Joiners, cabinetmakers and keen home woodworkers need a small plane that works in one hand. They use it to trim end grain, ease edges and fit joints, often on a piece held in the other hand. The product is a block plane with an adjustable mouth. The user must be able to set the depth of cut, level the edge and change the mouth by hand, without tools, and take the blade out for sharpening.

It lives in a workshop or tool bag among dust, damp hands and knocks. It must accept blades of the trade's common 1 5/8 in width. It sells in the middle of the market: cost matters, but a loose or coarse adjustment will lose the sale.

The maker is a metalworking hand-tool factory. The volume can carry dedicated tooling. There are no skilled fitters, so nothing may need filing or scraping at assembly.

| Item | Target or limit |
|---|---|
| Volume | 20,000 a year |
| Blade width | 41.3 mm (1 5/8 in) |
| Sole length | at least 140 mm |
| Overall length × width × height | at most 200 × 60 × 75 mm |
| Mass | at most 900 g |
| Mouth gap, edge level with sole | from 0.5 mm or less to at least 2.5 mm |
| Edge position | from 0.5 mm inside the sole to 0.5 mm proud |
| Depth control | at most 0.4 mm of depth a turn; under half a turn lost on reversing |
| Levelling of the edge | at least 1.5° each way |
| Flatness of all sole surfaces together | 0.05 mm |
| Blade length usable for sharpening | at least 15 mm |
| Hand loads | 150 N push, 100 N palm |
| Hard finger loads | 0.7 N m twist; 100 N push when levelling, 60 N when setting the mouth |

---

**What the hand and the wood ask for**

The edge works a few tenths of a millimetre below the sole, so three small movements matter: depth, tilt and mouth gap. Each needs a control that the fingers can reach and a lock that survives a 150 N push. The 0.7 N m twist sizes the threads and whatever they pull on. The 900 g limit allows an iron body, but only a hollow one.

**Bevel up, on a 21° bed**

A bevel-down blade needs a bed of about 45°. A 110 mm blade would then rise 110 × sin 45° = 78 mm, over the height limit. With the bevel up, a 21° bed and a 25° bevel give a 46° cutting angle, and the blade lies low under the palm.

A 12° bed would cut end grain at a lower angle. However, the depth screw lies 10.5 mm under the blade, and its 24 mm knob would then clear the sole by only about 3 mm, too little for a finger. At 21° it clears by about 23 mm.

**A body that holds everything to one plane**

The body is ductile iron, because its thin walls will be knocked and grey iron cracks more readily. The sole is 157 mm long. A 41.3 mm blade, swinging room and two 3.7 mm walls make it 51 mm wide. Shallow finger hollows leave about 1.8 mm of wall at their deepest; a drop on it is still to be tested, as is dust in the slide. Paint and zinc keep off damp, but the bare sole and blade need oiling.

The blade is carried on a ramp behind the mouth, and by the lateral frame on a pedestal near the heel. A boss between them takes the cap screw. All three are cut in one tilted set-up, so their alignment doesn't depend on the casting.

**Closing the mouth without moving the blade**

A fixed mouth can't suit both fine and thick shavings. Instead, the front of the sole is a separate cast-iron plate that slides 3 mm in a recess. The gap runs from 0.4 to 3.4 mm with the edge level.

Pushing the plate directly would leave tenths of a millimetre to feel. A lever with an eccentric slot moves it instead: about 31 mm of finger travel gives 3 mm at the plate. The front knob, on an M5 stud, squeezes lever, body and plate together.

**Clamping a blade that has a slot in it**

The palm cap hooks under a fixed M5 screw by a keyhole. A clamp screw 31.5 mm behind that screw pushes down on the blade, and the cap rocks so that its nose presses just behind the bevel. The blade comes out without disturbing the cap screw.

A bare screw end would fall into the blade's 13 mm slot or twist the blade as it turned. A 19 mm pad therefore bridges the slot and stands still on a swivel.

At friction 0.15, the M6 thread and its collar need 1.14 N mm per newton. A normal 0.3 N m gives about 260 N at the pad, and 260 × 31.5 / 28.5 = 290 N at the nose. Friction under the blade then holds 0.15 × 550 = 82 N of a 150 N push. The rest goes through the depth slide to its screw.

A hard 0.7 N m gives about 615 N at the pad. Zinc would creep under that lasting load, so the cap is die-cast aluminium A380. I estimate about 90 MPa at the keyhole against a yield of 160 MPa, still to be tested.

**Depth: one turn, about a third of a millimetre**

An M6 × 1 screw runs parallel to the bed. One turn changes the depth by 1 × sin 21° = 0.36 mm. An M8 × 1.25 would give 0.45 mm and miss the limit.

The knob's neck traps the bent tail of a sheet slide, and a lug on the slide stands in a cross slot in the blade. Three cross slots, 7.2 mm apart, follow the blade as it is sharpened away.

The neck can't turn in the tail without play. Left at 0.15 mm, that play would bring the lost motion to 0.45 turn, and punched widths that scatter the wrong way would take it past half a turn. A disc spring between the screw's collar and the tail therefore holds the tail against the knob. Squeezed by 0.1 mm, half its travel, it pushes with about 55 N. Ordinary 2 mm sheet can vary by that much, enough to flatten the spring or free it. The slide is therefore cut from precision strip, within 0.03 mm of its thickness, and the knob's neck is turned to length within 0.02 mm. With the clamp eased, only the weight of blade and cap, about 1.3 N, makes the blade drag. The spring adds about 0.07 N m to the turning of the knob.

Forced against a stop with 0.7 N m, the screw pushes with about 545 N (0.7 N m over 1.28 mm). That bends the 13 × 2 mm tail to 545 × 7.85 / 8.67 = 493 MPa, too much for soft DC01. The slide is therefore formed soft and case-hardened.

**Levelling with a thumb**

A sheet frame swivels about the cap screw. Wings at its rear take the thumb, and two ears 15.5 mm behind the screw push the blade sideways in its long slot. The thumb works 59.5 mm from the screw, so it moves nearly four times as far as the ears. The blade pivots under the cap's nose and is stopped by the body wall.

**Making 20,000 a year**

- **Body and mouth plate** are sand cast, then milled, drilled and tapped. The body's pattern has draft, fillets and machining stock. The sole is ground with the plate locked in its own body. This replaces hand fitting, and the two stay a pair.
- **Slide, frame, lever and pad** come from progressive dies. Each starts from sheet of one thickness, with bend radii where it is folded.
- **The blade** is blanked from O1 tool steel, hardened and ground. Its slots are wider than the steel is thick, so the punches last.
- **The cap** is die cast with draft, and its clamp thread is tapped.
- **Knobs and wheel** are turned from brass bar, which cuts freely and needs no plating.
- **Depth screw, clamp screw and lever pin** are cold headed, and the screws have rolled threads.
- **Bought parts** are the M5 × 16 stud, a slotted M5 × 16 cap screw with a locking patch, and the disc spring, made to drawing.

**Putting it together**

1. Bond the stud into the mouth plate and offer the plate up from below. Add the lever with its riveted pin, then the front knob. Tighten, and grind the sole.
2. Set the disc spring between the slide's tail and the depth screw's collar, hollow side to the tail, press the depth knob onto the screw through both, and run the screw into the pedestal.
3. Lay the frame over the slide and drive the cap screw through its eye.
4. Drop the blade over the screw head and onto the lug.
5. Flare the clamp screw's end to keep the pad on, run the screw up through the cap and press on the wheel.
6. Hook the cap on and tighten.

**Check against the brief**

| Target | Verdict |
|---|---|
| Volume | processes suit 20,000 a year; not costed, which must come before tooling |
| Blade width | met, 41.3 mm; the fit of other makers' slots on lug and ears must be checked |
| Sole length | met, 157 mm |
| Overall size | met, 177 × 51 × 64 mm; about 180 mm long with the blade fully withdrawn |
| Mass | met, about 780 g |
| Mouth gap | met at nominal sizes, 0.4 to 3.4 mm; grinding 0.04 mm too deep adds 0.04 / tan 21° = 0.1 mm, so the sole's height to the bed must be held closer than that |
| Edge position | met with the mouth open, 1.4 mm inside to 2.1 mm proud; with it closed, the bevel meets the plate with the edge 0.24 mm proud, so for 0.5 mm the lever must first open the gap past 0.4 × 0.5 / 0.24 = 0.83 mm, and further to let the shaving through |
| Depth a turn | met, 0.36 mm |
| Lost motion | met by estimate, 0.30 turn at nominal sizes and about 0.48 with the loosest parts; to be tested |
| Levelling | met by estimate at nominal sizes, 1.7° to 1.9° each way; each 0.1 mm that the as-cast wall stands inward costs about 0.13°, so it needs a close limit or milling |
| Flatness | to be tested; rests on grinding the pair together |
| Sharpening | met, 14.4 mm by the cross slots and the rest by feed |
| Hand loads | push shared by friction and the depth screw, as worked above; stress in the cap under the palm still to be worked out; both to be tested |
| Hard finger loads | to be tested |

**Where it is weak**

Play at the lug, thread and slide, about 0.15, 0.09 and 0.06 mm, adds up to the 0.30 turn. With lug and notch each punched 0.05 mm out and the thread at its loosest, it comes to about 0.48. That leaves little for wear, so the last adjustment should always be forward.

The lug's root sees high local stress when the knob is forced, and relies on its hard case. The case depth and core strength that lug and tail need must be worked out before release. The slide isn't ground after hardening, so it needs its running play.

With the mouth closed, a 3.5 mm gap lies open ahead of the plate. A 1 mm lead-in helps the work across it, but a narrow piece can still dip there. That stays open: the joint must be reshaped, or the buyer asked. The lever is soft, and its slot may wear; an endurance test must decide whether to harden it.

design.py (build123d, millimetres) builds the pieces and their assembly, and ends with product, the parts list, where each made piece names the folder of its shop programs. Its other words: bodies: what moves as one, the first standing still; joins: how the copies of a body hold; joints: a tree, each at 0 in the pose drawn; after: joints that move first; holds_by: the pair that keeps a setting, or hand, or load; stops: copies that meet at the end of a range; loops: pins that close a linkage; followers: pushed along until they touch; order: each copy with the way it comes from, and how far; show: about six seconds of the product at work; set: formed after fitting; comes_out: pulls right out; along: threaded on before the wire is fixed; pushed: stays until it is moved on; digs: goes into the ground; carries: the load of its use; yearly: how many are made in a year; spec: the ratings, loads, sizes and flows of such a product; turn: leaves its place by turning.

FILE: design.py
"""Adjustable-mouth block plane. Pieces that lie on the bed have x up the bed from the cutting edge and z square to it."""
from math import asin, cos, degrees, pi, radians, sin, tan

from build123d import *


# Body
LENGTH, WIDTH, WALL, FLOOR = 157, 51, 3.7, 4
TOE_R, HEEL_R = 36, 45
HUMP = [(-1, 8), (10, 8), (26, 9.5), (40, 13.5), (52, 19.5), (64, 25.5), (78, 29.5), (92, 26.5), (110, 16.5), (127, 10.5), (149, 6.5), (158, 5.5)]
STOCK, DRAFT = 2, 1.5  # machining stock and draft of the casting
EDGE_X, BED_ANGLE = 50.5, 21
THROAT_X, SILL_X, SILL_Z = 41, 68, 5.5
STUD_X, DECK_R, DECK_FOOT, DECK_Z, PAD_R, PAD_TAPER, PAD_Z = 25.5, 21.3, 7.8, 11.5, 10, 20, 15.5
HOLLOW_X, HOLLOW_Z, HOLLOW_DEPTH, HOLLOW_R_ALONG, HOLLOW_R_UP = 77, 15, 1.6, 77, 36
RIB_X, RIB_W, RIB_Z = 120.5, 6, 6
PEDESTAL_X0, PEDESTAL_X1, PEDESTAL_W, PEDESTAL_END, PEDESTAL_DRAFT = 109, 148.5, 24, 98, 3.5
MOUTH_W, MOUTH_X0, MOUTH_X1, MOUTH_R, MOUTH_H = 42, 41.5, 53.5, 2.2, 8
RECESS_X, RECESS_R, PLATE_T = 8, 6, 4
OBLONG_W, PIVOT_D, PIVOT_DEPTH = 11, 4, 5
BOSS_X, BOSS_D, RAMP_END, BOSS_END = 87.5, 19, 22, 52
POCKET_X, POCKET_W, POCKET_Z = 128, 8, 12
CAP_SCREW_AT, DEPTH_AXIS = 38.5, -10.5
CAP_TAP, CAP_DRILL, DEPTH_TAP = 9.5, 11, 22  # M5 and M6 x 1

# Mouth plate, lever and front knob
MOUTH_GAP, MOUTH_TRAVEL, PLATE_PLAY, PLATE_LEAD = 0.4, 3, 0.1, 1
PLATE_BOSS_D, PLATE_BOSS_Z, PLATE_TAP, PLATE_DRILL = 10, 14.5, 10, 11.2
STUD_L, STUD_IN = 16, 7.5  # M5; both its holes are tapped three pitches past its ends
LEAD_IN = 0.2  # countersink of tapped and reamed holes
SHEET, SHEET_BEND, K_FACTOR = 1.5, 1.2, 0.38
CAM_R = 11
CAM_SWING, CAM_PLAY = 52, 0.15
LOBE_R, FAR_LOBE_R, EYE_R = 10, 8, 4.2
TAB_L, TAB_W, TAB_ANGLE = 34, 6.5, 17
RIVET_HEAD_D, RIVET_HEAD_H = 4.4, 1.3
PIN_D, PIN_L, RIVET_D, RIVET_HOLE = 3.85, 3.5, 2.8, 2.9
KNOB_D, KNOB_RIM, KNOB_CHAMFER, KNOB_TEETH, KNURL = 24, 5.5, 0.5, 50, 0.5
FRONT_HUB, FRONT_RIM_Z, FRONT_CROWN = [(7, 0), (7.5, 0.5), (7.5, 3.5)], 5.5, 1.5
FRONT_TAP, FRONT_DRILL = 9, 10.2

# Blade, lateral frame and depth adjuster
BLADE_L, BLADE_W, BLADE_T = 110, 41.3, 2.3  # 1 5/8 in wide
BEVEL, SLOT_X0, SLOT_X1, SLOT_W = 25, 29.5, 81, 13  # the slot clears the frame's jog on the last notch at full feed
LUG_AT, LUG_W, LUG_TOP, LUG_BEND, LUG_PLAY, NOTCH_PITCH, NOTCH_L = 86.2, 4, 2.1, 1, 0.15, 7.2, 11
ROOT_W, ROOT_ARC, ROOT_BLEND, ROOT_CORNER, RELIEF_W = 8, 75, 1, 0.8, 3  # the lug's root is this broad for so many degrees of its bend
WING_X0, WING_L, WING_SPAN, WING_DROP = 91.5, 13, 38, 12.5
FRAME_X0, FRAME_W, WINDOW_X0, WINDOW_X1, WINDOW_W = 64, 26, 75, 96, 15  # the window clears the lug's root at full feed and swing
NOSE_W, EAR_AT, EAR_L, EAR_W, JOG_AT, JOG_ANGLE, FRAME_EYE = 10, 54, 4, 12.8, 57.5, 30, 5.2
SLIDE_END, SLIDE_W, SLIDE_T, SLIDE_BEND = 112, 13, 2, 1.5
SLIDE_X0, GUIDE_X1, GUIDE_W, SLIDE_HOLE, SLIDE_PLAY = 64, 98, 16, 8, 0.15
THREAD_L, COLLAR_D, COLLAR_T, NECK_D = 24, 9.5, 2, 7.5
SPRING_D, SPRING_HOLE, SPRING_T, SPRING_H = 10.6, 7.7, 0.3, 0.4  # disc spring at the neck, half squeezed
DEPTH_HUB, DEPTH_RIM_Z, DEPTH_CROWN = [(COLLAR_D / 2, 0), (COLLAR_D / 2, 1), (5.5, 1), (6, 1.5), (6, 6)], 9, 0.5
SPIGOT_D, SPIGOT_L, DEPTH_BORE, DEPTH_BORE_L = 5.1, 10, 5, 10.5  # knurled press fit in a reamed bore

# Palm cap and clamp
DOME_AT, DOME_Z, DOME_R, CAP_W, CAP_BASE, CAP_NOSE = 65, 1, 40.5, 40.8, 4, 7.5
CAP_RIM = [(CAP_NOSE + 0.3, 3.3), (12, 6.4), (17, 8.8), (28, 11.2), (40, 13), (56, 15.5), (67, 19), (74, 24), (80, 31.5), (88, 43)]
APRON_X0, APRON_X1, APRON_W, APRON_Z, SEAT_Z, BEAD_W = 17, 55.5, 31, 8.2, 8.9, 2.5
KEY_SHIFT, KEY_D, KEY_W = 10.5, 10, 5.6
HEAD_D, HEAD_H, CAP_SCREW_L = 8.5, 3.3, 16  # ISO 1207 M5 x 16
CLAMP_AT, WHEEL_D, WHEEL_RIM, WHEEL_CROWN, WHEEL_TEETH, WHEEL_Z = 70, 18, 5, 0.3, 56, 20.5
WHEEL_HUB = [(4.5, 0), (5, 0.5), (5, 3.5)]
CAP_WALL, CAP_NOSE_L, SHELF_Z0, SHELF_Z1, NUT_D, NUT_Z = 2.5, 5, 13.5, 19, 12, 7.5
KEEL_X1, KEEL_Z, WINDOW_R, GUSSET_R = 56, 2.9, 18.5, 2
RUN_OUT_D, RUN_OUT_L = 6.8, 1.5  # room in the nut for the end of the clamp screw's thread
CLAMP_PAD_D, DISH_D, DISH_H, PAD_HOLE = 19, 10, 1.2, 4.7
FOOT_D, FOOT_T, TAIL_D, TAIL_BORE, FLARE_D, FLARE_H, SWIVEL_PLAY = 9, 1.3, 4.5, 3.7, 5.8, 0.8, 0.2
STEM_D, STEM_L, WHEEL_BORE, WHEEL_BORE_L = 4.6, 5, 4.5, 5.5  # knurled press fit in a reamed bore

HALF, INNER = WIDTH / 2, WIDTH / 2 - WALL
PIVOT_X = STUD_X + CAM_R
# The frame lies on the pedestal's rails and carries the blade; the slide runs free in the channel under it
RAIL_TOP, SLIDE_Z, CHANNEL_W = -SHEET, -SHEET - SLIDE_PLAY - SLIDE_T, GUIDE_W + SLIDE_PLAY
NECK_L, PAD_H = SLIDE_T + SPRING_H, SHEET + DISH_H
BED = Plane(origin=(EDGE_X, 0, 0), x_dir=(cos(radians(BED_ANGLE)), 0, sin(radians(BED_ANGLE))), z_dir=(-sin(radians(BED_ANGLE)), 0, cos(radians(BED_ANGLE))))
LOW, HIGH = (Align.CENTER, Align.CENTER, Align.MIN), (Align.CENTER, Align.CENTER, Align.MAX)


def on_bed(along, above):
    return tuple(BED.from_local_coords((along, 0, above)))


def pad(x0, x1, width, radius=0):
    """A rectangle from x0 to x1, centred in y."""
    with BuildSketch() as sketch:
        with Locations(((x0 + x1) / 2, 0)):
            Rectangle(x1 - x0, width)
        if radius:
            fillet(sketch.vertices(), radius)
    return sketch.sketch


def corners(sketch):
    """The sharp corners of an outline."""
    edges = sketch.face().outer_wire().order_edges()
    sharp = [b @ 0 for a, b in zip(edges, [*edges[1:], edges[0]]) if (a % 1).dot(b % 0) < 0.99]
    return [sketch.vertices().sort_by_distance(point)[0] for point in sharp]


def bent(points, thickness, radius):
    """The section of a sheet whose middle runs through the points, with that inside radius."""
    with BuildSketch() as section:
        with BuildLine():
            FilletPolyline(*points, radius=radius + thickness / 2)
        trace(line_width=thickness)
    return section.sketch


def drafted(outline, z0, z1, angle):
    """The outline raised from z0 to z1; its sides lean in by the angle, or out if that is negative."""
    with BuildPart() as solid:
        extrude(Pos(Z=z0) * outline, amount=z1 - z0, dir=(0, 0, 1))
        draft(solid.faces() - solid.faces().filter_by(Plane.XY), Plane.XY.offset(z0), angle)
    return solid.part


def rounded(solid, end, radius):
    """Rounds the edges of the lowest (0) or highest (-1) face."""
    return solid.fillet(radius, solid.edges().group_by(Axis.Z)[end])


def drilled(d, depth, drill_d=None, drill_depth=None):
    """A blind hole down from z = 0 with the drill's point; a tapped or reamed one is countersunk, and has the smaller drill below."""
    r, deep = (drill_d or d) / 2, drill_depth or depth
    with BuildPart() as hole:
        with BuildSketch(Plane.XZ):
            Polygon((0, 0), (0, -deep - r / tan(radians(59))), (r, -deep), (r, 0), align=None)
        revolve(axis=Axis.Z)
        Cylinder(d / 2, depth, align=HIGH)
        if drill_d:
            Cone(d / 2, d / 2 + LEAD_IN, LEAD_IN, align=HIGH)
    return hole.part


def body_casting():
    """The body as cast, with stock on the faces that are machined."""
    # The room between the walls, with a raised sill round the mouth
    with BuildPart() as trough:
        add(drafted(pad(THROAT_X, LENGTH + 10, 2 * INNER), FLOOR, 40, -DRAFT))
        with BuildSketch(Plane.XZ) as sill:
            Polygon((0, 0), (LENGTH + 20, 0), (LENGTH + 20, FLOOR), (SILL_X + 2.5, FLOOR), (SILL_X, SILL_Z), (0, SILL_Z), align=None)
            fillet(sill.vertices().filter_by_position(Axis.X, SILL_X, SILL_X + 3), 4)
        extrude(amount=WIDTH, both=True, mode=Mode.SUBTRACT)
        fillet([e for e in trough.edges() if e.center().Z < 30 and e.center().X < LENGTH and (abs(e.center().Y) > 1 or e.center().X < THROAT_X + 1)], 2)
    # Pedestal for the depth slide
    with BuildPart() as pedestal:
        add(drafted(pad(PEDESTAL_X0, PEDESTAL_X1, PEDESTAL_W, 2.5), FLOOR - 1, 38, PEDESTAL_DRAFT))
        split(bisect_by=BED.offset(RAIL_TOP + STOCK), keep=Keep.BOTTOM)
        add(rounded(drafted(pad(PEDESTAL_X0 - 10, POCKET_X, POCKET_W, 2.5), POCKET_Z, 38, -2), 0, 2), mode=Mode.SUBTRACT)
    with BuildPart() as boss:
        with Locations((BOSS_X, 0, FLOOR - 1)):
            Cone(BOSS_D / 2, BOSS_D / 2 - 1.5, 18, align=LOW)
        split(bisect_by=BED.offset(STOCK), keep=Keep.BOTTOM)
    with BuildSketch() as sole:
        with Locations((TOE_R, 0)):
            Circle(TOE_R)
        with Locations((LENGTH - HEEL_R, 0)):
            Circle(HEEL_R)
        add(pad(TOE_R, LENGTH - HEEL_R, 2 * WIDTH))
        add(pad(-1, LENGTH + 1, WIDTH + 2 * STOCK), mode=Mode.INTERSECT)
    # Toe deck, with the drop-shaped pad under the mouth lever
    with BuildSketch() as plan:
        with Locations((STUD_X + 1, 0)):
            Circle(DECK_R)
        add(pad(STUD_X + 1, THROAT_X + 18, 2 * DECK_R))
    with BuildSketch() as seat:
        with Locations((STUD_X, 0)):
            Circle(PAD_R)
            Polygon((0, 0), Vector(0, -PAD_R).rotate(Axis.Z, PAD_TAPER), (PAD_R / sin(radians(PAD_TAPER)), 0), Vector(0, PAD_R).rotate(Axis.Z, -PAD_TAPER), align=None)
        fillet(seat.vertices().sort_by(Axis.X)[-1], 2)
    with BuildPart() as deck:
        extrude(Pos(Z=DECK_FOOT) * offset(plan.sketch, 1.6, mode=Mode.PRIVATE), amount=-2)
        add(rounded(drafted(plan.sketch, DECK_FOOT, DECK_Z, 20), -1, 1.5))
        add(drafted(seat.sketch, DECK_Z - 1, PAD_Z + STOCK, 5))
        fillet([e for step in deck.faces().filter_by(Plane.XY) for wire in step.inner_wires() for e in wire.edges()], 2)
        add(trough.part, mode=Mode.SUBTRACT)
    ribs = [pad(SILL_X - 1, BOSS_X, RIB_W), *[pad(x - RIB_W / 2, x + RIB_W / 2, WIDTH - 1) for x in (BOSS_X, RIB_X)]]
    # The sole's outline, raised to the humped side view and hollowed
    with BuildPart() as casting:
        add(drafted(sole.sketch, -STOCK, 33, DRAFT))
        with BuildSketch(Plane.XZ):
            with BuildLine():
                Spline(*HUMP)
                Polyline(HUMP[-1], (HUMP[-1][0], -STOCK - 1), (HUMP[0][0], -STOCK - 1), HUMP[0])
            make_face()
        extrude(amount=WIDTH, both=True, mode=Mode.INTERSECT)
        fillet(casting.faces().sort_by(Axis.Z)[-1].edges(), 2.5)
        add(trough.part, mode=Mode.SUBTRACT)
        fillet([e for e in casting.edges() if e.center().Z > 15 and abs(e.center().Y) < INNER + 1 and e.length > 50], 1.5)
        add([pedestal.part, boss.part])
        floor = casting.faces().filter_by(Plane.XY).filter_by_position(Axis.Z, FLOOR - 0.1, FLOOR + 0.1)[0]
        fillet([e for wire in floor.inner_wires() for e in wire.edges()], 2)
        add(deck.part.solids().sort_by(SortBy.VOLUME)[-1])
        add([rounded(drafted(rib, FLOOR - 1, RIB_Z, 20), -1, 1.2) for rib in ribs])
    return casting.part


def make_body():
    with BuildPart() as body:
        add(body_casting())
        Box(3 * LENGTH, WIDTH, 50, align=LOW, mode=Mode.INTERSECT)
        # The mouth, and the plate's recess; this ends short of the toe, so that a knock cannot drive the plate into the edge
        with BuildSketch():
            add(pad(RECESS_X, MOUTH_X1 - MOUTH_R, MOUTH_W))
            fillet(vertices().group_by(Axis.X)[0], RECESS_R)
        extrude(amount=PLATE_T, mode=Mode.SUBTRACT)
        extrude(pad(MOUTH_X0, MOUTH_X1, MOUTH_W, MOUTH_R), amount=MOUTH_H, mode=Mode.SUBTRACT)
        # Lever pad with its oblong hole and pivot hole
        with BuildSketch(Plane.XY.offset(PAD_Z)):
            add(pad(0, THROAT_X + 1, 2 * PAD_R + 2))
        extrude(amount=5, mode=Mode.SUBTRACT)
        with BuildSketch(Plane.XY.offset(PAD_Z)):
            with Locations((STUD_X - MOUTH_TRAVEL / 2, 0)):
                SlotCenterToCenter(MOUTH_TRAVEL, OBLONG_W)
        extrude(amount=-PAD_Z, mode=Mode.SUBTRACT)
        with Locations((PIVOT_X, 0, PAD_Z)):
            add(drilled(PIVOT_D, PIVOT_DEPTH), mode=Mode.SUBTRACT)
        # Bed: ramp and boss in one plane, the pedestal's rails, channel and rear face
        for x0, x1, width, level in [(0, RAMP_END, MOUTH_W, 0), (RAMP_END, BOSS_END, BOSS_D + 4, 0), (BOSS_END, BLADE_L, PEDESTAL_W, RAIL_TOP),
                                     (BOSS_END, BLADE_L, CHANNEL_W, SLIDE_Z), (PEDESTAL_END, BLADE_L, PEDESTAL_W + 4, 2 * DEPTH_AXIS)]:
            with BuildSketch(BED.offset(level)):
                add(pad(x0, x1, width))
            extrude(amount=8 - level, mode=Mode.SUBTRACT)
        with Locations(BED.location * Pos(CAP_SCREW_AT, 0, 0)):
            add(drilled(5, CAP_TAP, 4.2, CAP_DRILL), mode=Mode.SUBTRACT)
        with Locations(BED.location * Pos(PEDESTAL_END, 0, DEPTH_AXIS) * Rot(Y=90)):
            Cylinder(3, DEPTH_TAP, align=HIGH, mode=Mode.SUBTRACT)
        # Finger hollows
        for side in (-1, 1):
            with Locations((HOLLOW_X, side * (HALF - HOLLOW_DEPTH + HOLLOW_R_ALONG), HOLLOW_Z)):
                Torus(HOLLOW_R_ALONG - HOLLOW_R_UP, HOLLOW_R_UP, mode=Mode.SUBTRACT)
    return body.part


PLATE_X0, PLATE_X1, PLATE_W = RECESS_X + MOUTH_TRAVEL + 0.5 - STUD_X, EDGE_X - MOUTH_GAP - STUD_X, MOUTH_W - PLATE_PLAY


def make_mouth_plate():
    # The front of the sole, with a lead-in for the work and a tapped boss for the stud
    with BuildPart() as plate:
        with BuildSketch():
            add(pad(PLATE_X0, PLATE_X1, PLATE_W))
            fillet(vertices().group_by(Axis.X)[0], RECESS_R)
        extrude(amount=PLATE_T)
        with BuildSketch(Plane.XZ):
            Polygon((PLATE_X0, PLATE_LEAD), (PLATE_X0, 0), (PLATE_X0 + PLATE_LEAD, 0), align=None)
        extrude(amount=PLATE_W, both=True, mode=Mode.SUBTRACT)
        Cylinder(PLATE_BOSS_D / 2, PLATE_BOSS_Z, align=LOW)
        with Locations((0, 0, PLATE_BOSS_Z)):
            add(drilled(5, PLATE_TAP, 4.2, PLATE_DRILL), mode=Mode.SUBTRACT)
    return plate.part


def make_stud():
    with BuildPart() as stud:
        Cylinder(2.5, STUD_L, align=HIGH)
        chamfer(stud.edges().group_by(Axis.Z)[0], 0.6)
    return stud.part


def cam_point(share):
    """The middle of the lever's eccentric slot, from the closed (0) to the open mouth (1)."""
    return Vector(-CAM_R - share * (MOUTH_TRAVEL + CAM_PLAY), 0).rotate(Axis.Z, -share * CAM_SWING)


def make_mouth_lever():
    with BuildPart() as lever:
        with BuildSketch() as outline:
            for share, radius in [(0, LOBE_R), (1, FAR_LOBE_R)]:
                with Locations(cam_point(share)):
                    Circle(radius)
            make_hull()
            Circle(EYE_R)
            with Locations(Rot(Z=180 - TAB_ANGLE) * Pos((TAB_L + CAM_R) / 2, 0)):
                SlotOverall(TAB_L - CAM_R, TAB_W)
            fillet(corners(outline.sketch_local), 1.5)
            Circle(RIVET_HOLE / 2, mode=Mode.SUBTRACT)
            SlotArc(Edge.make_three_point_arc(*map(cam_point, (0, 0.5, 1))), 5 + 2 * CAM_PLAY, mode=Mode.SUBTRACT)
        extrude(amount=SHEET)
    return lever.part


def make_lever_pin():
    with BuildPart() as pin:
        Cylinder(PIN_D / 2, PIN_L, align=HIGH)
        fillet(pin.edges().group_by(Axis.Z)[0], 0.4)
        Cylinder(RIVET_D / 2, SHEET, align=LOW)
        with BuildSketch(Plane.XZ):
            with BuildLine():
                Polyline((0, SHEET + RIVET_HEAD_H), (0, SHEET), (RIVET_HEAD_D / 2, SHEET))
                TangentArc((0, SHEET + RIVET_HEAD_H), (RIVET_HEAD_D / 2, SHEET), tangent=(1, 0))
            make_face()
        revolve(axis=Axis.Z)
    return pin.part


def knob(hub, rim_z, rim_d, rim_h, crown, teeth, leans, hole):
    """A hub, a cone, a knurled rim and a crowned face; two leans give a diamond knurl."""
    rim, top, c = rim_d / 2, rim_z + rim_h, KNOB_CHAMFER
    with BuildPart() as blank:
        with BuildSketch(Plane.XZ):
            with BuildLine():
                Polyline((0, top + crown), (0, 0), *hub, (rim - c, rim_z), (rim, rim_z + c), (rim, top - c), (rim - c, top))
                TangentArc((0, top + crown), (rim - c, top), tangent=(1, 0))
            make_face()
        revolve(axis=Axis.Z)
        add(hole, rotation=(180, 0, 0), mode=Mode.SUBTRACT)
        for lean in leans:
            with PolarLocations(rim, teeth):
                with Locations(Pos(Z=rim_z + rim_h / 2) * Rot(X=lean) * Rot(Z=45)):
                    Box(KNURL, KNURL, rim_h + 2, mode=Mode.SUBTRACT)
    return blank.part


FRONT_KNOB = FRONT_HUB, FRONT_RIM_Z, KNOB_D, KNOB_RIM, FRONT_CROWN
# The depth knob's turned neck passes through the slide's tail and the disc spring, and seats on the screw's collar
DEPTH_KNOB = [(NECK_D / 2, 0), (NECK_D / 2, NECK_L), *[(r, z + NECK_L) for r, z in DEPTH_HUB]], NECK_L + DEPTH_RIM_Z, KNOB_D, KNOB_RIM, DEPTH_CROWN
WHEEL = WHEEL_HUB, WHEEL_HUB[-1][1], WHEEL_D, WHEEL_RIM, WHEEL_CROWN
FRONT_HOLE = 5, FRONT_TAP, 4.2, FRONT_DRILL
DEPTH_HOLE, WHEEL_HOLE = [(d, depth, round(d - 0.2, 1), depth + 1) for d, depth in [(DEPTH_BORE, DEPTH_BORE_L), (WHEEL_BORE, WHEEL_BORE_L)]]


def make_front_knob():
    return knob(*FRONT_KNOB, KNOB_TEETH, (30, -30), drilled(*FRONT_HOLE))


def make_depth_knob():
    return knob(*DEPTH_KNOB, KNOB_TEETH, (30, -30), drilled(*DEPTH_HOLE))


def make_clamp_wheel():
    return knob(*WHEEL, WHEEL_TEETH, (0,), drilled(*WHEEL_HOLE))


def make_blade():
    with BuildPart() as blade:
        with BuildSketch():
            add(pad(0, BLADE_L - BLADE_W / 2, BLADE_W))
            with Locations((BLADE_L - BLADE_W / 2, 0)):
                Circle(BLADE_W / 2)
            add(pad(SLOT_X0 + SLOT_W / 2, SLOT_X1, SLOT_W, 1.5), mode=Mode.SUBTRACT)
            with Locations((SLOT_X0 + SLOT_W, 0)):
                SlotOverall(2 * SLOT_W, SLOT_W, mode=Mode.SUBTRACT)
            with Locations(*[(LUG_AT + k * NOTCH_PITCH, 0) for k in range(3)]):
                RectangleRounded(LUG_W + LUG_PLAY, NOTCH_L, 1.2, mode=Mode.SUBTRACT)
        extrude(amount=BLADE_T)
        split(bisect_by=Plane.XY.rotated((0, -BEVEL, 0)), keep=Keep.BOTTOM)
    return blade.part


JOG_RUN = SHEET / tan(radians(JOG_ANGLE))
WING_X1, BAR_W = WING_X0 + WING_L, WING_SPAN - 2 * (SHEET + SHEET_BEND)

def frame_plan(span, stretch=0):
    """The lateral frame from above, its rear bar that wide; the flat blank's nose is longer by the stretch."""
    with BuildSketch() as plan:
        add(pad(FRAME_X0, WING_X1, FRAME_W))
        fillet(plan.vertices().group_by(Axis.X)[0], 4)
        add([pad(CAP_SCREW_AT - stretch, FRAME_X0, NOSE_W), pad(WING_X0, WING_X1, span)])
        with Locations((CAP_SCREW_AT - stretch, 0)):
            Circle(NOSE_W / 2)
            Circle(FRAME_EYE / 2, mode=Mode.SUBTRACT)
        with Locations((EAR_AT - stretch, 0)):
            SlotOverall(EAR_W, EAR_L, rotation=90)
        fillet([v for v in corners(plan.sketch_local) if v.X < WING_X0 - 1], 1)
        add(pad(WINDOW_X0, WINDOW_X1, WINDOW_W, 2.5), mode=Mode.SUBTRACT)
    return plan.sketch

def make_lateral_frame():
    # The nose steps up into the blade's long slot, where its ears push the blade sideways
    mid, side = SHEET / 2, (WING_SPAN - SHEET) / 2
    with BuildPart() as wings:
        with BuildSketch(Plane.YZ.offset(WING_X0)):
            add(bent([(-side, -WING_DROP), (-side, -mid), (side, -mid), (side, -WING_DROP)], SHEET, SHEET_BEND))
        extrude(amount=WING_L)
        with BuildSketch(Plane.XZ):
            with Locations((WING_X0 + WING_L / 2, 0)):
                SlotOverall(2 * WING_DROP, WING_L, rotation=90)
        extrude(amount=WING_SPAN, both=True, mode=Mode.INTERSECT)
        Box(3 * WING_X1, BAR_W, WING_DROP, mode=Mode.SUBTRACT)
    with BuildPart() as frame:
        with BuildSketch(Plane.XZ):
            add(bent([(0, mid), (JOG_AT, mid), (JOG_AT + JOG_RUN, -mid), (WING_X1, -mid)], SHEET, SHEET_BEND))
        extrude(amount=WING_SPAN, both=True)
        extrude(frame_plan(BAR_W), amount=5, both=True, mode=Mode.INTERSECT)
        add(wings.part)
    return frame.part


LUG_ROOT, LUG_FOLD = -LUG_BEND - SLIDE_T / 2, pi / 2 * (LUG_BEND + K_FACTOR * SLIDE_T)
LUG_FLAT = LUG_FOLD + LUG_TOP - SLIDE_Z - SLIDE_T - LUG_BEND


def slide_plan(end):
    """The slide from above: a broad guide, tapered to the tail."""
    side = [(SLIDE_X0, GUIDE_W / 2), (GUIDE_X1, GUIDE_W / 2), (GUIDE_X1 + 4, SLIDE_W / 2), (end, SLIDE_W / 2)]
    with BuildSketch() as plan:
        Polygon(*[(x, -y) for x, y in side], *side[::-1], align=None)
        fillet(plan.vertices().filter_by(lambda v: v.X < end - 1), 1.5)
    return plan.sketch


def lug_outline():
    """The broad root and the narrow tongue of the lug, about the shoulders between them."""
    with BuildSketch() as outline:
        Rectangle(ROOT_W, LUG_FLAT, align=(Align.CENTER, Align.MAX))
        Rectangle(LUG_W, 2 * LUG_FLAT)
        fillet(outline.vertices().sort_by_distance((0, 0))[:2], ROOT_BLEND)
        fillet(outline.vertices().filter_by_position(Axis.Y, -0.1, 0.1).sort_by_distance((0, 0))[-2:], ROOT_CORNER)
    return outline.sketch


def lug_window():
    """The opening that the lug leaves in the slide, with a round-ended relief past the bend on each side of its root."""
    with BuildSketch() as opening:
        with Locations((LUG_AT, LUG_ROOT + LUG_FLAT / 2)):
            Rectangle(ROOT_W + 2 * RELIEF_W, LUG_FLAT)
        fillet(opening.vertices().group_by(Axis.Y)[-1], RELIEF_W)
        with Locations((LUG_AT, LUG_ROOT)):
            with GridLocations(ROOT_W + RELIEF_W, 0, 2, 1):
                Circle(RELIEF_W / 2)
    return opening.sketch


def make_depth_slide():
    mid, tail = SLIDE_Z + SLIDE_T / 2, SLIDE_END - SLIDE_T / 2
    # The lug is coined upright on the centre line; its broad root and its bend lie under the blade, and its cut width fits the notch
    with BuildPart() as lug:
        with BuildSketch(Plane.YZ.offset(LUG_AT)):
            add(bent([(LUG_ROOT - 1, mid), (0, mid), (0, LUG_TOP)], SLIDE_T, LUG_BEND))
        extrude(amount=ROOT_W / 2, both=True)
        with BuildSketch(Pos(LUG_AT, LUG_ROOT, mid - LUG_ROOT) * Rot(X=ROOT_ARC)):
            add(lug_outline())
        extrude(amount=LUG_FLAT, both=True, mode=Mode.INTERSECT)
    with BuildPart() as slide:
        with BuildSketch(Plane.XZ):
            add(bent([(SLIDE_X0, mid), (tail, mid), (tail, DEPTH_AXIS)], SLIDE_T, SLIDE_BEND))
        extrude(amount=GUIDE_W, both=True)
        extrude(slide_plan(SLIDE_END), amount=20, both=True, mode=Mode.INTERSECT)
        with BuildSketch(Plane.YZ.offset(tail)):
            with Locations((0, DEPTH_AXIS)):
                Circle(SLIDE_W / 2)
                Rectangle(SLIDE_W, SLIDE_W, align=(Align.CENTER, Align.MIN), mode=Mode.SUBTRACT)
        extrude(amount=SLIDE_T / 2, both=True)
        with Locations(Pos(tail, 0, DEPTH_AXIS) * Rot(Y=90)):
            Cylinder(SLIDE_HOLE / 2, SLIDE_T, mode=Mode.SUBTRACT)
        extrude(lug_window(), amount=SLIDE_Z, mode=Mode.SUBTRACT)
        add(lug.part)
    return slide.part


DEPTH_SCREW = [(0, -THREAD_L - COLLAR_T), (2.4, -THREAD_L - COLLAR_T), (3, 0.6 - THREAD_L - COLLAR_T), (3, -COLLAR_T), (COLLAR_D / 2, -COLLAR_T), (COLLAR_D / 2, 0),
               (SPIGOT_D / 2, 0), (SPIGOT_D / 2, SPIGOT_L - 0.8), (SPIGOT_D / 2 - 0.3, SPIGOT_L), (0, SPIGOT_L)]
SHOULDER, TAIL_L = WHEEL_Z - BLADE_T - PAD_H, SHEET + SWIVEL_PLAY
FLARE = [(r, -TAIL_L - h) for r, h in [(0, 0), (TAIL_BORE / 2, 0), (TAIL_BORE / 2 + 0.25, 0.5), (FLARE_D / 2 - 0.2, FLARE_H), (FLARE_D / 2, FLARE_H - 0.2), (TAIL_D / 2, 0)]]
CLAMP_SCREW = [(TAIL_D / 2, 0), (FOOT_D / 2, 0), (FOOT_D / 2, FOOT_T), (3, FOOT_T), (3, SHOULDER),
               (STEM_D / 2, SHOULDER), (STEM_D / 2, SHOULDER + STEM_L - 0.8), (STEM_D / 2 - 0.3, SHOULDER + STEM_L), (0, SHOULDER + STEM_L)]


def revolved(profile):
    with BuildPart() as piece:
        with BuildSketch(Plane.XZ):
            Polygon(*profile, align=None)
        revolve(axis=Axis.Z)
    return piece.part


def make_depth_screw():
    return revolved(DEPTH_SCREW)


def make_disc_spring():
    # Its bore bears on the screw's collar and its rim on the slide's tail, which it holds against the knob
    rise = SPRING_H - SPRING_T
    return revolved([(SPRING_HOLE / 2, 0), (SPRING_D / 2, rise), (SPRING_D / 2, SPRING_H), (SPRING_HOLE / 2, SPRING_T)])


def make_clamp_screw():
    # The pad swivels on a solid shoulder that is longer than the pad is thick; only the thin hollow end beyond it is flared
    return revolved(FLARE + CLAMP_SCREW)


def make_clamp_pad():
    # A dished washer that bridges the blade's slot and stands still while the screw turns
    top = [(PAD_HOLE / 2, DISH_H), (DISH_D / 2, DISH_H), (DISH_D / 2 + DISH_H, 0), (CLAMP_PAD_D / 2, 0)]
    return revolved([*top, *[(r, z + SHEET) for r, z in top[::-1]]])


def make_cap_screw():
    with BuildPart() as screw:
        Cylinder(HEAD_D / 2, HEAD_H, align=LOW)
        fillet(screw.edges().group_by(Axis.Z)[-1], 1.2)
        Cylinder(2.5, CAP_SCREW_L, align=HIGH)
        chamfer(screw.edges().group_by(Axis.Z)[0], 0.5)
        with Locations((0, 0, HEAD_H)):
            Box(HEAD_D, 1.2, 1.3, align=HIGH, mode=Mode.SUBTRACT)
    return screw.part


def dome(wall):
    """The cap's arch, run straight to the nose and swung down to the rear."""
    turns = [radians(a) for a in range(15, 180, 15)]
    half, high, lean = CAP_W / 2 - wall, DOME_R - wall, tan(radians(DRAFT))
    arch = [(half, 0), *[(half * cos(t) * abs(cos(t)) ** -0.14, high * sin(t) ** 0.86) for t in turns], (-half, 0)]
    with BuildPart() as solid:
        with BuildSketch(Plane(origin=(DOME_AT, 0, DOME_Z), x_dir=(0, 1, 0), z_dir=(1, 0, 0))) as section:
            with BuildLine():
                Spline(*arch, tangents=[(-lean, 1), (-lean, -1)])
                Line(arch[-1], arch[0])
            make_face()
        revolve(axis=Axis((DOME_AT, 0, DOME_Z), (0, 1, 0)), revolution_arc=90)
        extrude(section.sketch, amount=-DOME_AT)
    return solid.part


def cap_side():
    """The cap's side view, drawn right across; its thin nose stands behind the bevel, and slopes back under the shaving."""
    with BuildPart() as side:
        with BuildSketch(Plane.XZ):
            with BuildLine():
                Spline(*CAP_RIM)
                Polyline(CAP_RIM[0], (CAP_NOSE, BLADE_T), (CAP_NOSE, 0), (BLADE_L, 0), (BLADE_L, CAP_RIM[-1][1]), CAP_RIM[-1])
            make_face()
        extrude(amount=CAP_W, both=True)
    return side.part


def cap_below():
    """What lies under the cap: only the nose touches the blade, and the apron is deeper than the hood."""
    heel, front, rear = CAP_NOSE + CAP_NOSE_L, -30, BLADE_L + 30
    with BuildPart() as below:
        with BuildSketch(Plane.XZ):
            Polygon((front, -50), (rear, -50), (rear, CAP_BASE), (CLAMP_AT + 10, CAP_BASE), (KEEL_X1, KEEL_Z), (heel + 1, KEEL_Z), (heel, BLADE_T), (front, BLADE_T), align=None)
        extrude(amount=55, both=True)
    return below.part


def cap_blank():
    """The dome, cut to the side view, its rim rounded."""
    with BuildPart() as blank:
        add(dome(0))
        add(cap_side(), mode=Mode.INTERSECT)
        fillet(blank.faces().sort_by_distance((CLAMP_AT, 0, WHEEL_Z))[0].edges().filter_by(lambda e: abs(e.center().Y) > 15), 0.8)
        add(cap_below(), mode=Mode.SUBTRACT)
    return blank.part


def keyhole(grow):
    with BuildSketch() as key:
        with Locations((CAP_SCREW_AT - KEY_SHIFT, 0)):
            Circle(KEY_D / 2 + grow)
        with Locations((CAP_SCREW_AT - KEY_SHIFT / 2, 0)):
            SlotCenterToCenter(KEY_SHIFT, KEY_W + 2 * grow)
        fillet(corners(key.sketch_local), 5 - grow)
    return key.sketch


def cap_shelf(gussets=False):
    """The bridge that carries the clamp screw, from its underside upward; gussets blend its rear edges into the hood."""
    outer, inner, reach = CAP_W / 2 - 0.5, CAP_W / 2 - CAP_WALL - 0.5, CLAMP_AT + 11
    edge = [(APRON_X1 - 3, outer), *([(reach, outer), (reach, inner), (reach - inner, inner)] if gussets else [(reach - outer, outer)])]
    with BuildSketch() as plan:
        Polygon(*[(x, -y) for x, y in edge], (reach, 0), *edge[::-1], align=None)
        fillet(plan.vertices().sort_by_distance((reach, 0))[0], 8)
        if gussets:
            fillet(plan.vertices().filter_by_position(Axis.X, APRON_X1, CLAMP_AT), GUSSET_R)
    return drafted(plan.sketch, SHELF_Z0, DOME_R, -2)


def cap_window(grow):
    with BuildSketch() as window:
        with Locations((CLAMP_AT, 0)):
            Circle(WINDOW_R + grow)
    return window.sketch


def cap_recesses():
    """What is open from above: the apron, with beads round its keyhole and its window, and the top of the bridge."""
    with BuildPart() as recess:
        add(rounded(drafted(pad(APRON_X0, APRON_X1, APRON_W, 5), APRON_Z, SHELF_Z1 + 2, -3), 0, 2))
        for bead in (keyhole(BEAD_W), cap_window(BEAD_W)):
            add(rounded(drafted(bead, APRON_Z - 1, SEAT_Z, 20), -1, 0.6), mode=Mode.SUBTRACT)
        add(drafted(keyhole(0), KEEL_Z, SEAT_Z, -3))
        add(split(Pos(X=0.3) * cap_shelf(), Plane.XY.offset(SHELF_Z1), mode=Mode.PRIVATE))
    return recess.part


def cap_room():
    """What is open from below: the inside of the hood, round the bridge and its nut."""
    with BuildSketch() as plan:
        add([cap_window(0), pad(CLAMP_AT, BLADE_L, 2 * WINDOW_R)])
    with BuildPart() as bridge:
        add(cap_shelf(gussets=True))
        with Locations((CLAMP_AT, 0, NUT_Z)):
            Cone(NUT_D / 2 - 0.4, NUT_D / 2, SHELF_Z0 - NUT_Z, align=LOW)
        fillet(bridge.faces().filter_by(Plane.XY).sort_by(Axis.Z)[1].inner_wires()[0].edges(), 0.8)
    with BuildPart() as room:
        add(drafted(plan.sketch, BLADE_T, DOME_R + 2, 2))
        add(dome(CAP_WALL), mode=Mode.INTERSECT)
        add(bridge.part, mode=Mode.SUBTRACT)
    return room.part


def run_out():
    with BuildPart() as room:
        Cone(RUN_OUT_D / 2, RUN_OUT_D / 2 - 0.1, RUN_OUT_L, align=LOW)
    return room.part


def make_palm_cap():
    with BuildPart() as cap:
        add(cap_blank())
        add(cap_recesses(), mode=Mode.SUBTRACT)
        add(cap_room(), mode=Mode.SUBTRACT)
        with Locations((CLAMP_AT, 0, NUT_Z)):
            Cylinder(3, SHELF_Z1 - NUT_Z, align=LOW, mode=Mode.SUBTRACT)
            add(run_out(), mode=Mode.SUBTRACT)
    return cap.part


if __name__ == "__main__":
    bed = BED.location
    depth_axis = bed * Pos(SLIDE_END - NECK_L, 0, DEPTH_AXIS) * Rot(Y=90)
    assembly = Compound(children=[
        Pos() * make_body(),  # Body-1
        Pos(STUD_X, 0, 0) * make_mouth_plate(),  # Mouth plate-1
        Pos(STUD_X, 0, PLATE_BOSS_Z - STUD_IN + STUD_L) * make_stud(),  # Stud-1
        Pos(PIVOT_X, 0, PAD_Z) * make_mouth_lever(),  # Mouth lever-1
        Pos(PIVOT_X, 0, PAD_Z) * make_lever_pin(),  # Lever pin-1
        Pos(STUD_X, 0, PAD_Z + SHEET) * make_front_knob(),  # Front knob-1
        bed * make_depth_slide(),  # Depth slide-1
        depth_axis * make_disc_spring(),  # Disc spring-1
        depth_axis * make_depth_screw(),  # Depth screw-1
        depth_axis * make_depth_knob(),  # Depth knob-1
        bed * make_lateral_frame(),  # Lateral frame-1
        bed * make_blade(),  # Blade-1
        bed * Pos(CAP_SCREW_AT, 0, SEAT_Z) * Rot(Z=-45) * make_cap_screw(),  # Cap screw-1
        bed * make_palm_cap(),  # Palm cap-1
        bed * Pos(CLAMP_AT, 0, BLADE_T) * make_clamp_pad(),  # Clamp pad-1
        bed * Pos(CLAMP_AT, 0, BLADE_T + PAD_H) * make_clamp_screw(),  # Clamp screw-1
        bed * Pos(CLAMP_AT, 0, WHEEL_Z) * make_clamp_wheel(),  # Clamp wheel-1
    ])


def thread(d, z0, z1, male=False, x=0):
    return {"male": male, "d": d, "pitch": {5: 0.8, 6: 1}[d], "from": [x, 0, z0], "to": [x, 0, z1]}


UP, ALONG, SQUARE = (0, 0, 1), tuple(BED.x_dir), tuple(BED.z_dir)
BELOW, UNDER, BACK = (0, 0, -1), tuple(-BED.z_dir), tuple(-BED.x_dir)
EASED, UNLOCKED = {"clamp": 180}, {"lock": 180}
BLADE_PIVOT, SWING = CAP_NOSE + CAP_NOSE_L / 2, 5.5  # the frame skews the blade about the cap's nose until it meets a wall
SKEW = degrees(asin(sin(radians(SWING)) * (EAR_AT - CAP_SCREW_AT) / (EAR_AT - BLADE_PIVOT)))
# Back until the long slot meets the frame's eye; forward until the bevel meets the open mouth plate
FEED = (SLOT_X0 + NOSE_W / 2 - CAP_SCREW_AT, (MOUTH_GAP + MOUTH_TRAVEL) * sin(radians(BED_ANGLE + BEVEL)) / sin(radians(BEVEL)))
CLAMP_TURN, LOCK_TURN = 360 * (NUT_Z - BLADE_T - PAD_H - FOOT_T), 360 * (PLATE_BOSS_Z - STUD_IN + STUD_L - PAD_Z - SHEET) / 0.8

product = {
    "name": "Block plane",
    "yearly": 20000,
    "pieces": {
        # Black all over but for the ground sole and sides and the machined seats
        "Body": {"folder": "body", "material": "ductile iron", "finish": "steel", "inside": "black paint",
                 "threads": [{"male": False, "d": 6, "pitch": 1, "from": on_bed(PEDESTAL_END, DEPTH_AXIS), "to": on_bed(PEDESTAL_END - 18, DEPTH_AXIS)}]},
        # Locked in its own body while the sole is ground across both; the two stay a pair
        "Mouth plate": {"folder": "mouth_plate", "material": "cast iron", "finish": "blackened steel"},
        "Stud": {"bought": f"ROD M5x{STUD_L}"},
        "Mouth lever": {"folder": "mouth_lever", "material": "structural steel S355", "finish": "zinc steel"},
        "Lever pin": {"folder": "lever_pin", "material": "cold-heading steel C10C", "finish": "zinc steel", "set": True},
        "Front knob": {"folder": "front_knob", "material": "brass C360", "finish": "brass"},
        # Formed soft, then case-hardened for its lug
        "Depth slide": {"folder": "depth_slide", "material": "steel DC01", "finish": "zinc steel"},
        "Disc spring": {"bought": "disc spring 10.6 x 7.7 x 0.3 mm, free height 0.5 mm, to drawing", "material": "steel", "finish": "steel", "grams": 0.1},
        "Depth screw": {"folder": "depth_screw", "material": "cold-heading steel C10C", "finish": "zinc steel", "threads": [thread(6, -COLLAR_T - 1, -COLLAR_T - THREAD_L, True)]},
        "Depth knob": {"folder": "depth_knob", "material": "brass C360", "finish": "brass"},
        "Lateral frame": {"folder": "lateral_frame", "material": "structural steel S355", "finish": "zinc steel"},
        "Blade": {"folder": "blade", "material": "tool steel O1", "finish": "steel"},
        "Cap screw": {"bought": "slotted cheese head screw ISO 1207 M5x16 with locking patch DIN 267-28", "material": "steel", "finish": "zinc steel", "grams": 3.4,
                      "threads": [thread(5, 0, -CAP_SCREW_L, True)]},
        "Palm cap": {"folder": "palm_cap", "material": "aluminium A380", "finish": "black paint", "threads": [thread(6, NUT_Z + RUN_OUT_L, SHELF_Z1, x=CLAMP_AT)]},
        "Clamp screw": {"folder": "clamp_screw", "material": "cold-heading steel C10C", "finish": "zinc steel", "threads": [thread(6, FOOT_T + 1, SHOULDER, True)], "set": True},
        "Clamp pad": {"folder": "clamp_pad", "material": "structural steel S355", "finish": "zinc steel"},
        "Clamp wheel": {"folder": "clamp_wheel", "material": "brass C360", "finish": "brass"},
    },
    "bodies": {
        "body": ["Body-1", "Cap screw-1", "Palm cap-1"],  # the cap rocks under the screw's head, and slides off once the clamp is eased
        "plate": ["Mouth plate-1", "Stud-1"],
        "front knob": ["Front knob-1"],
        "lever": ["Mouth lever-1", "Lever pin-1"],
        "adjuster": ["Depth screw-1", "Depth knob-1"],
        "slide": ["Depth slide-1", "Disc spring-1"],
        "blade": ["Blade-1"],
        "frame": ["Lateral frame-1"],
        "clamp": ["Clamp screw-1", "Clamp wheel-1"],
        "pad": ["Clamp pad-1"],
    },
    "joins": [
        ["Stud-1", "Mouth plate-1", "glue"],  # screwed in with thread locker
        ["Lever pin-1", "Mouth lever-1", "stake"],
        ["Depth knob-1", "Depth screw-1", "press"],
        ["Clamp wheel-1", "Clamp screw-1", "press"],
    ],
    "joints": [
        {"name": "clamp", "type": "screw", "on": "body", "moves": "clamp", "at": on_bed(CLAMP_AT, WHEEL_Z), "axis": SQUARE, "pitch": 1, "range": [0, CLAMP_TURN]},
        {"name": "swivel", "type": "hinge", "on": "clamp", "moves": "pad", "at": on_bed(CLAMP_AT, BLADE_T + PAD_H), "axis": SQUARE},
        {"name": "mouth", "type": "slide", "on": "body", "moves": "plate", "at": (STUD_X, 0, PLATE_T), "axis": (-1, 0, 0), "range": [0, MOUTH_TRAVEL], "after": UNLOCKED, "holds_by": ["Front knob-1", "Mouth lever-1"]},
        {"name": "lock", "type": "screw", "on": "plate", "moves": "front knob", "at": (STUD_X, 0, PAD_Z), "axis": UP, "pitch": 0.8, "range": [0, LOCK_TURN], "comes_out": True},
        {"name": "mouth lever", "type": "hinge", "on": "body", "moves": "lever", "at": (PIVOT_X, 0, PAD_Z), "axis": UP, "range": [0, CAM_SWING], "after": UNLOCKED, "holds_by": ["Front knob-1", "Mouth lever-1"]},
        # Only the far end of the feed needs the mouth opened first
        {"name": "depth", "type": "screw", "on": "body", "moves": "adjuster", "at": on_bed(PEDESTAL_END, DEPTH_AXIS), "axis": BACK, "pitch": 1, "range": [360 * v for v in FEED], "after": {**EASED, **UNLOCKED, "mouth lever": CAM_SWING}},
        {"name": "feed", "type": "slide", "on": "body", "moves": "slide", "at": on_bed(LUG_AT, SLIDE_Z), "axis": BACK, "range": FEED},
        {"name": "lateral", "type": "hinge", "on": "body", "moves": "frame", "at": on_bed(CAP_SCREW_AT, 0), "axis": SQUARE, "range": [-SWING, SWING], "after": EASED, "holds_by": ["Clamp pad-1", "Blade-1"]},
        # There is no pin here: the blade turns where the cap's nose presses it
        {"name": "skew", "type": "hinge", "on": "slide", "moves": "blade", "at": on_bed(BLADE_PIVOT, 0), "axis": SQUARE, "range": [-SKEW, SKEW], "holds_by": ["Clamp pad-1", "Blade-1"]},
    ],
    "loops": [
        {"between": ["slide", "adjuster"], "at": on_bed(SLIDE_END, DEPTH_AXIS), "axis": ALONG},
        {"between": ["blade", "frame"], "type": "slot", "at": on_bed(EAR_AT, SHEET / 2), "axis": SQUARE, "along": ALONG},
    ],
    "followers": [{"joint": "mouth", "between": ["Stud-1", "Mouth lever-1"], "pushed": True}],  # the slot's flanks push the stud, and its ends stop the lever
    "stops": [
        {"joint": "clamp", "at": 0, "between": ["Clamp pad-1", "Blade-1"]},
        {"joint": "clamp", "at": CLAMP_TURN, "between": ["Clamp screw-1", "Palm cap-1"]},
        {"joint": "lock", "at": 0, "between": ["Front knob-1", "Mouth lever-1"]},
        {"joint": "depth", "at": 360 * FEED[0], "between": ["Blade-1", "Lateral frame-1"]},
        {"joint": "depth", "at": 360 * FEED[1], "between": ["Blade-1", "Mouth plate-1"]},
        *[{"joint": "lateral", "at": end, "between": ["Blade-1", "Body-1"]} for end in (-SWING, SWING)],
    ],

    "order": [
        {"put": ["Body-1"]},
        {"group": "shoe", "steps": [{"put": ["Mouth plate-1"]}, {"put": ["Stud-1"], "from": UP, "travel": 10}]},
        {"put": ["@shoe"], "from": BELOW, "travel": 25},
        {"group": "cam", "steps": [{"put": ["Mouth lever-1"]}, {"put": ["Lever pin-1"], "from": BELOW, "travel": 6}]},
        {"put": ["@cam"], "from": UP, "travel": 15},
        {"put": ["Front knob-1"], "from": UP, "travel": 10},  # the knob is tightened and the sole is ground now, across body and plate
        {"group": "feed", "steps": [{"put": ["Depth slide-1"]}, {"put": ["Disc spring-1"], "from": BACK, "travel": 15}, {"put": ["Depth screw-1"], "from": BACK, "travel": 15}, {"put": ["Depth knob-1"], "from": ALONG, "travel": 12}]},
        {"put": ["@feed"], "from": ALONG, "travel": 45},
        {"put": ["Lateral frame-1"], "from": SQUARE, "travel": 30},
        {"put": ["Cap screw-1"], "from": SQUARE, "travel": 25},
        {"put": ["Blade-1"], "turn": {"at": (EDGE_X, 0, 0), "axis": (0, -1, 0), "angle": 20}, "from": UP, "travel": 35},
        {"group": "foot", "steps": [{"put": ["Clamp pad-1"]}, {"put": ["Clamp screw-1"], "from": SQUARE, "travel": 8}]},
        {"group": "cap", "steps": [{"put": ["Palm cap-1"]}, {"put": ["@foot"], "from": UNDER, "travel": 25}, {"put": ["Clamp wheel-1"], "from": SQUARE, "travel": 25}]},
        {"put": ["@cap"], "path": [tuple(BED.x_dir * KEY_SHIFT), tuple(BED.z_dir * 40)]},
    ],
    "show": [
        {"move": {"lock": 180, "clamp": 180, "swivel": -180}, "seconds": 0.7},
        {"move": {"mouth lever": CAM_SWING}, "seconds": 1},
        {"move": {"depth": 540}, "seconds": 1.3},
        {"move": {"lateral": SWING}, "seconds": 0.5},
        {"move": {"lateral": -SWING}, "seconds": 0.7},
        {"move": {"lateral": 0}, "seconds": 0.4},
        {"move": {"mouth lever": CAM_SWING / 2}, "seconds": 0.7},
        {"move": {"lock": 0, "clamp": 0, "swivel": 0}, "seconds": 0.7},
    ],
    "digs": ["Blade-1"],
    "carries": [{"on": ["Palm cap-1"], "newtons": 100}, {"on": ["Front knob-1"], "newtons": 50}],

    "spec": {
        "size": [177, WIDTH, 64],
        "grams": 780,
        "work": [{"drive": "mouth lever", "by": "finger", "out": "mouth", "travel": MOUTH_TRAVEL, "newtons": 5},
                 {"drive": "depth", "by": "finger", "out": "feed", "travel": NOTCH_PITCH, "newtons": 100}],
        "loads": [{"on": "Palm cap-1", "newtons": 150, "way": [-1, 0, 0]},
                  {"on": "Blade-1", "newtons": 150, "way": [1, 0, 0], "at": [EDGE_X, 0, 0]},
                  {"joint": "clamp", "newton_metres": 0.7},
                  {"joint": "depth", "newton_metres": 0.7},
                  {"joint": "lateral", "newtons": 100},
                  {"joint": "mouth lever", "newtons": 60}],
    },
}
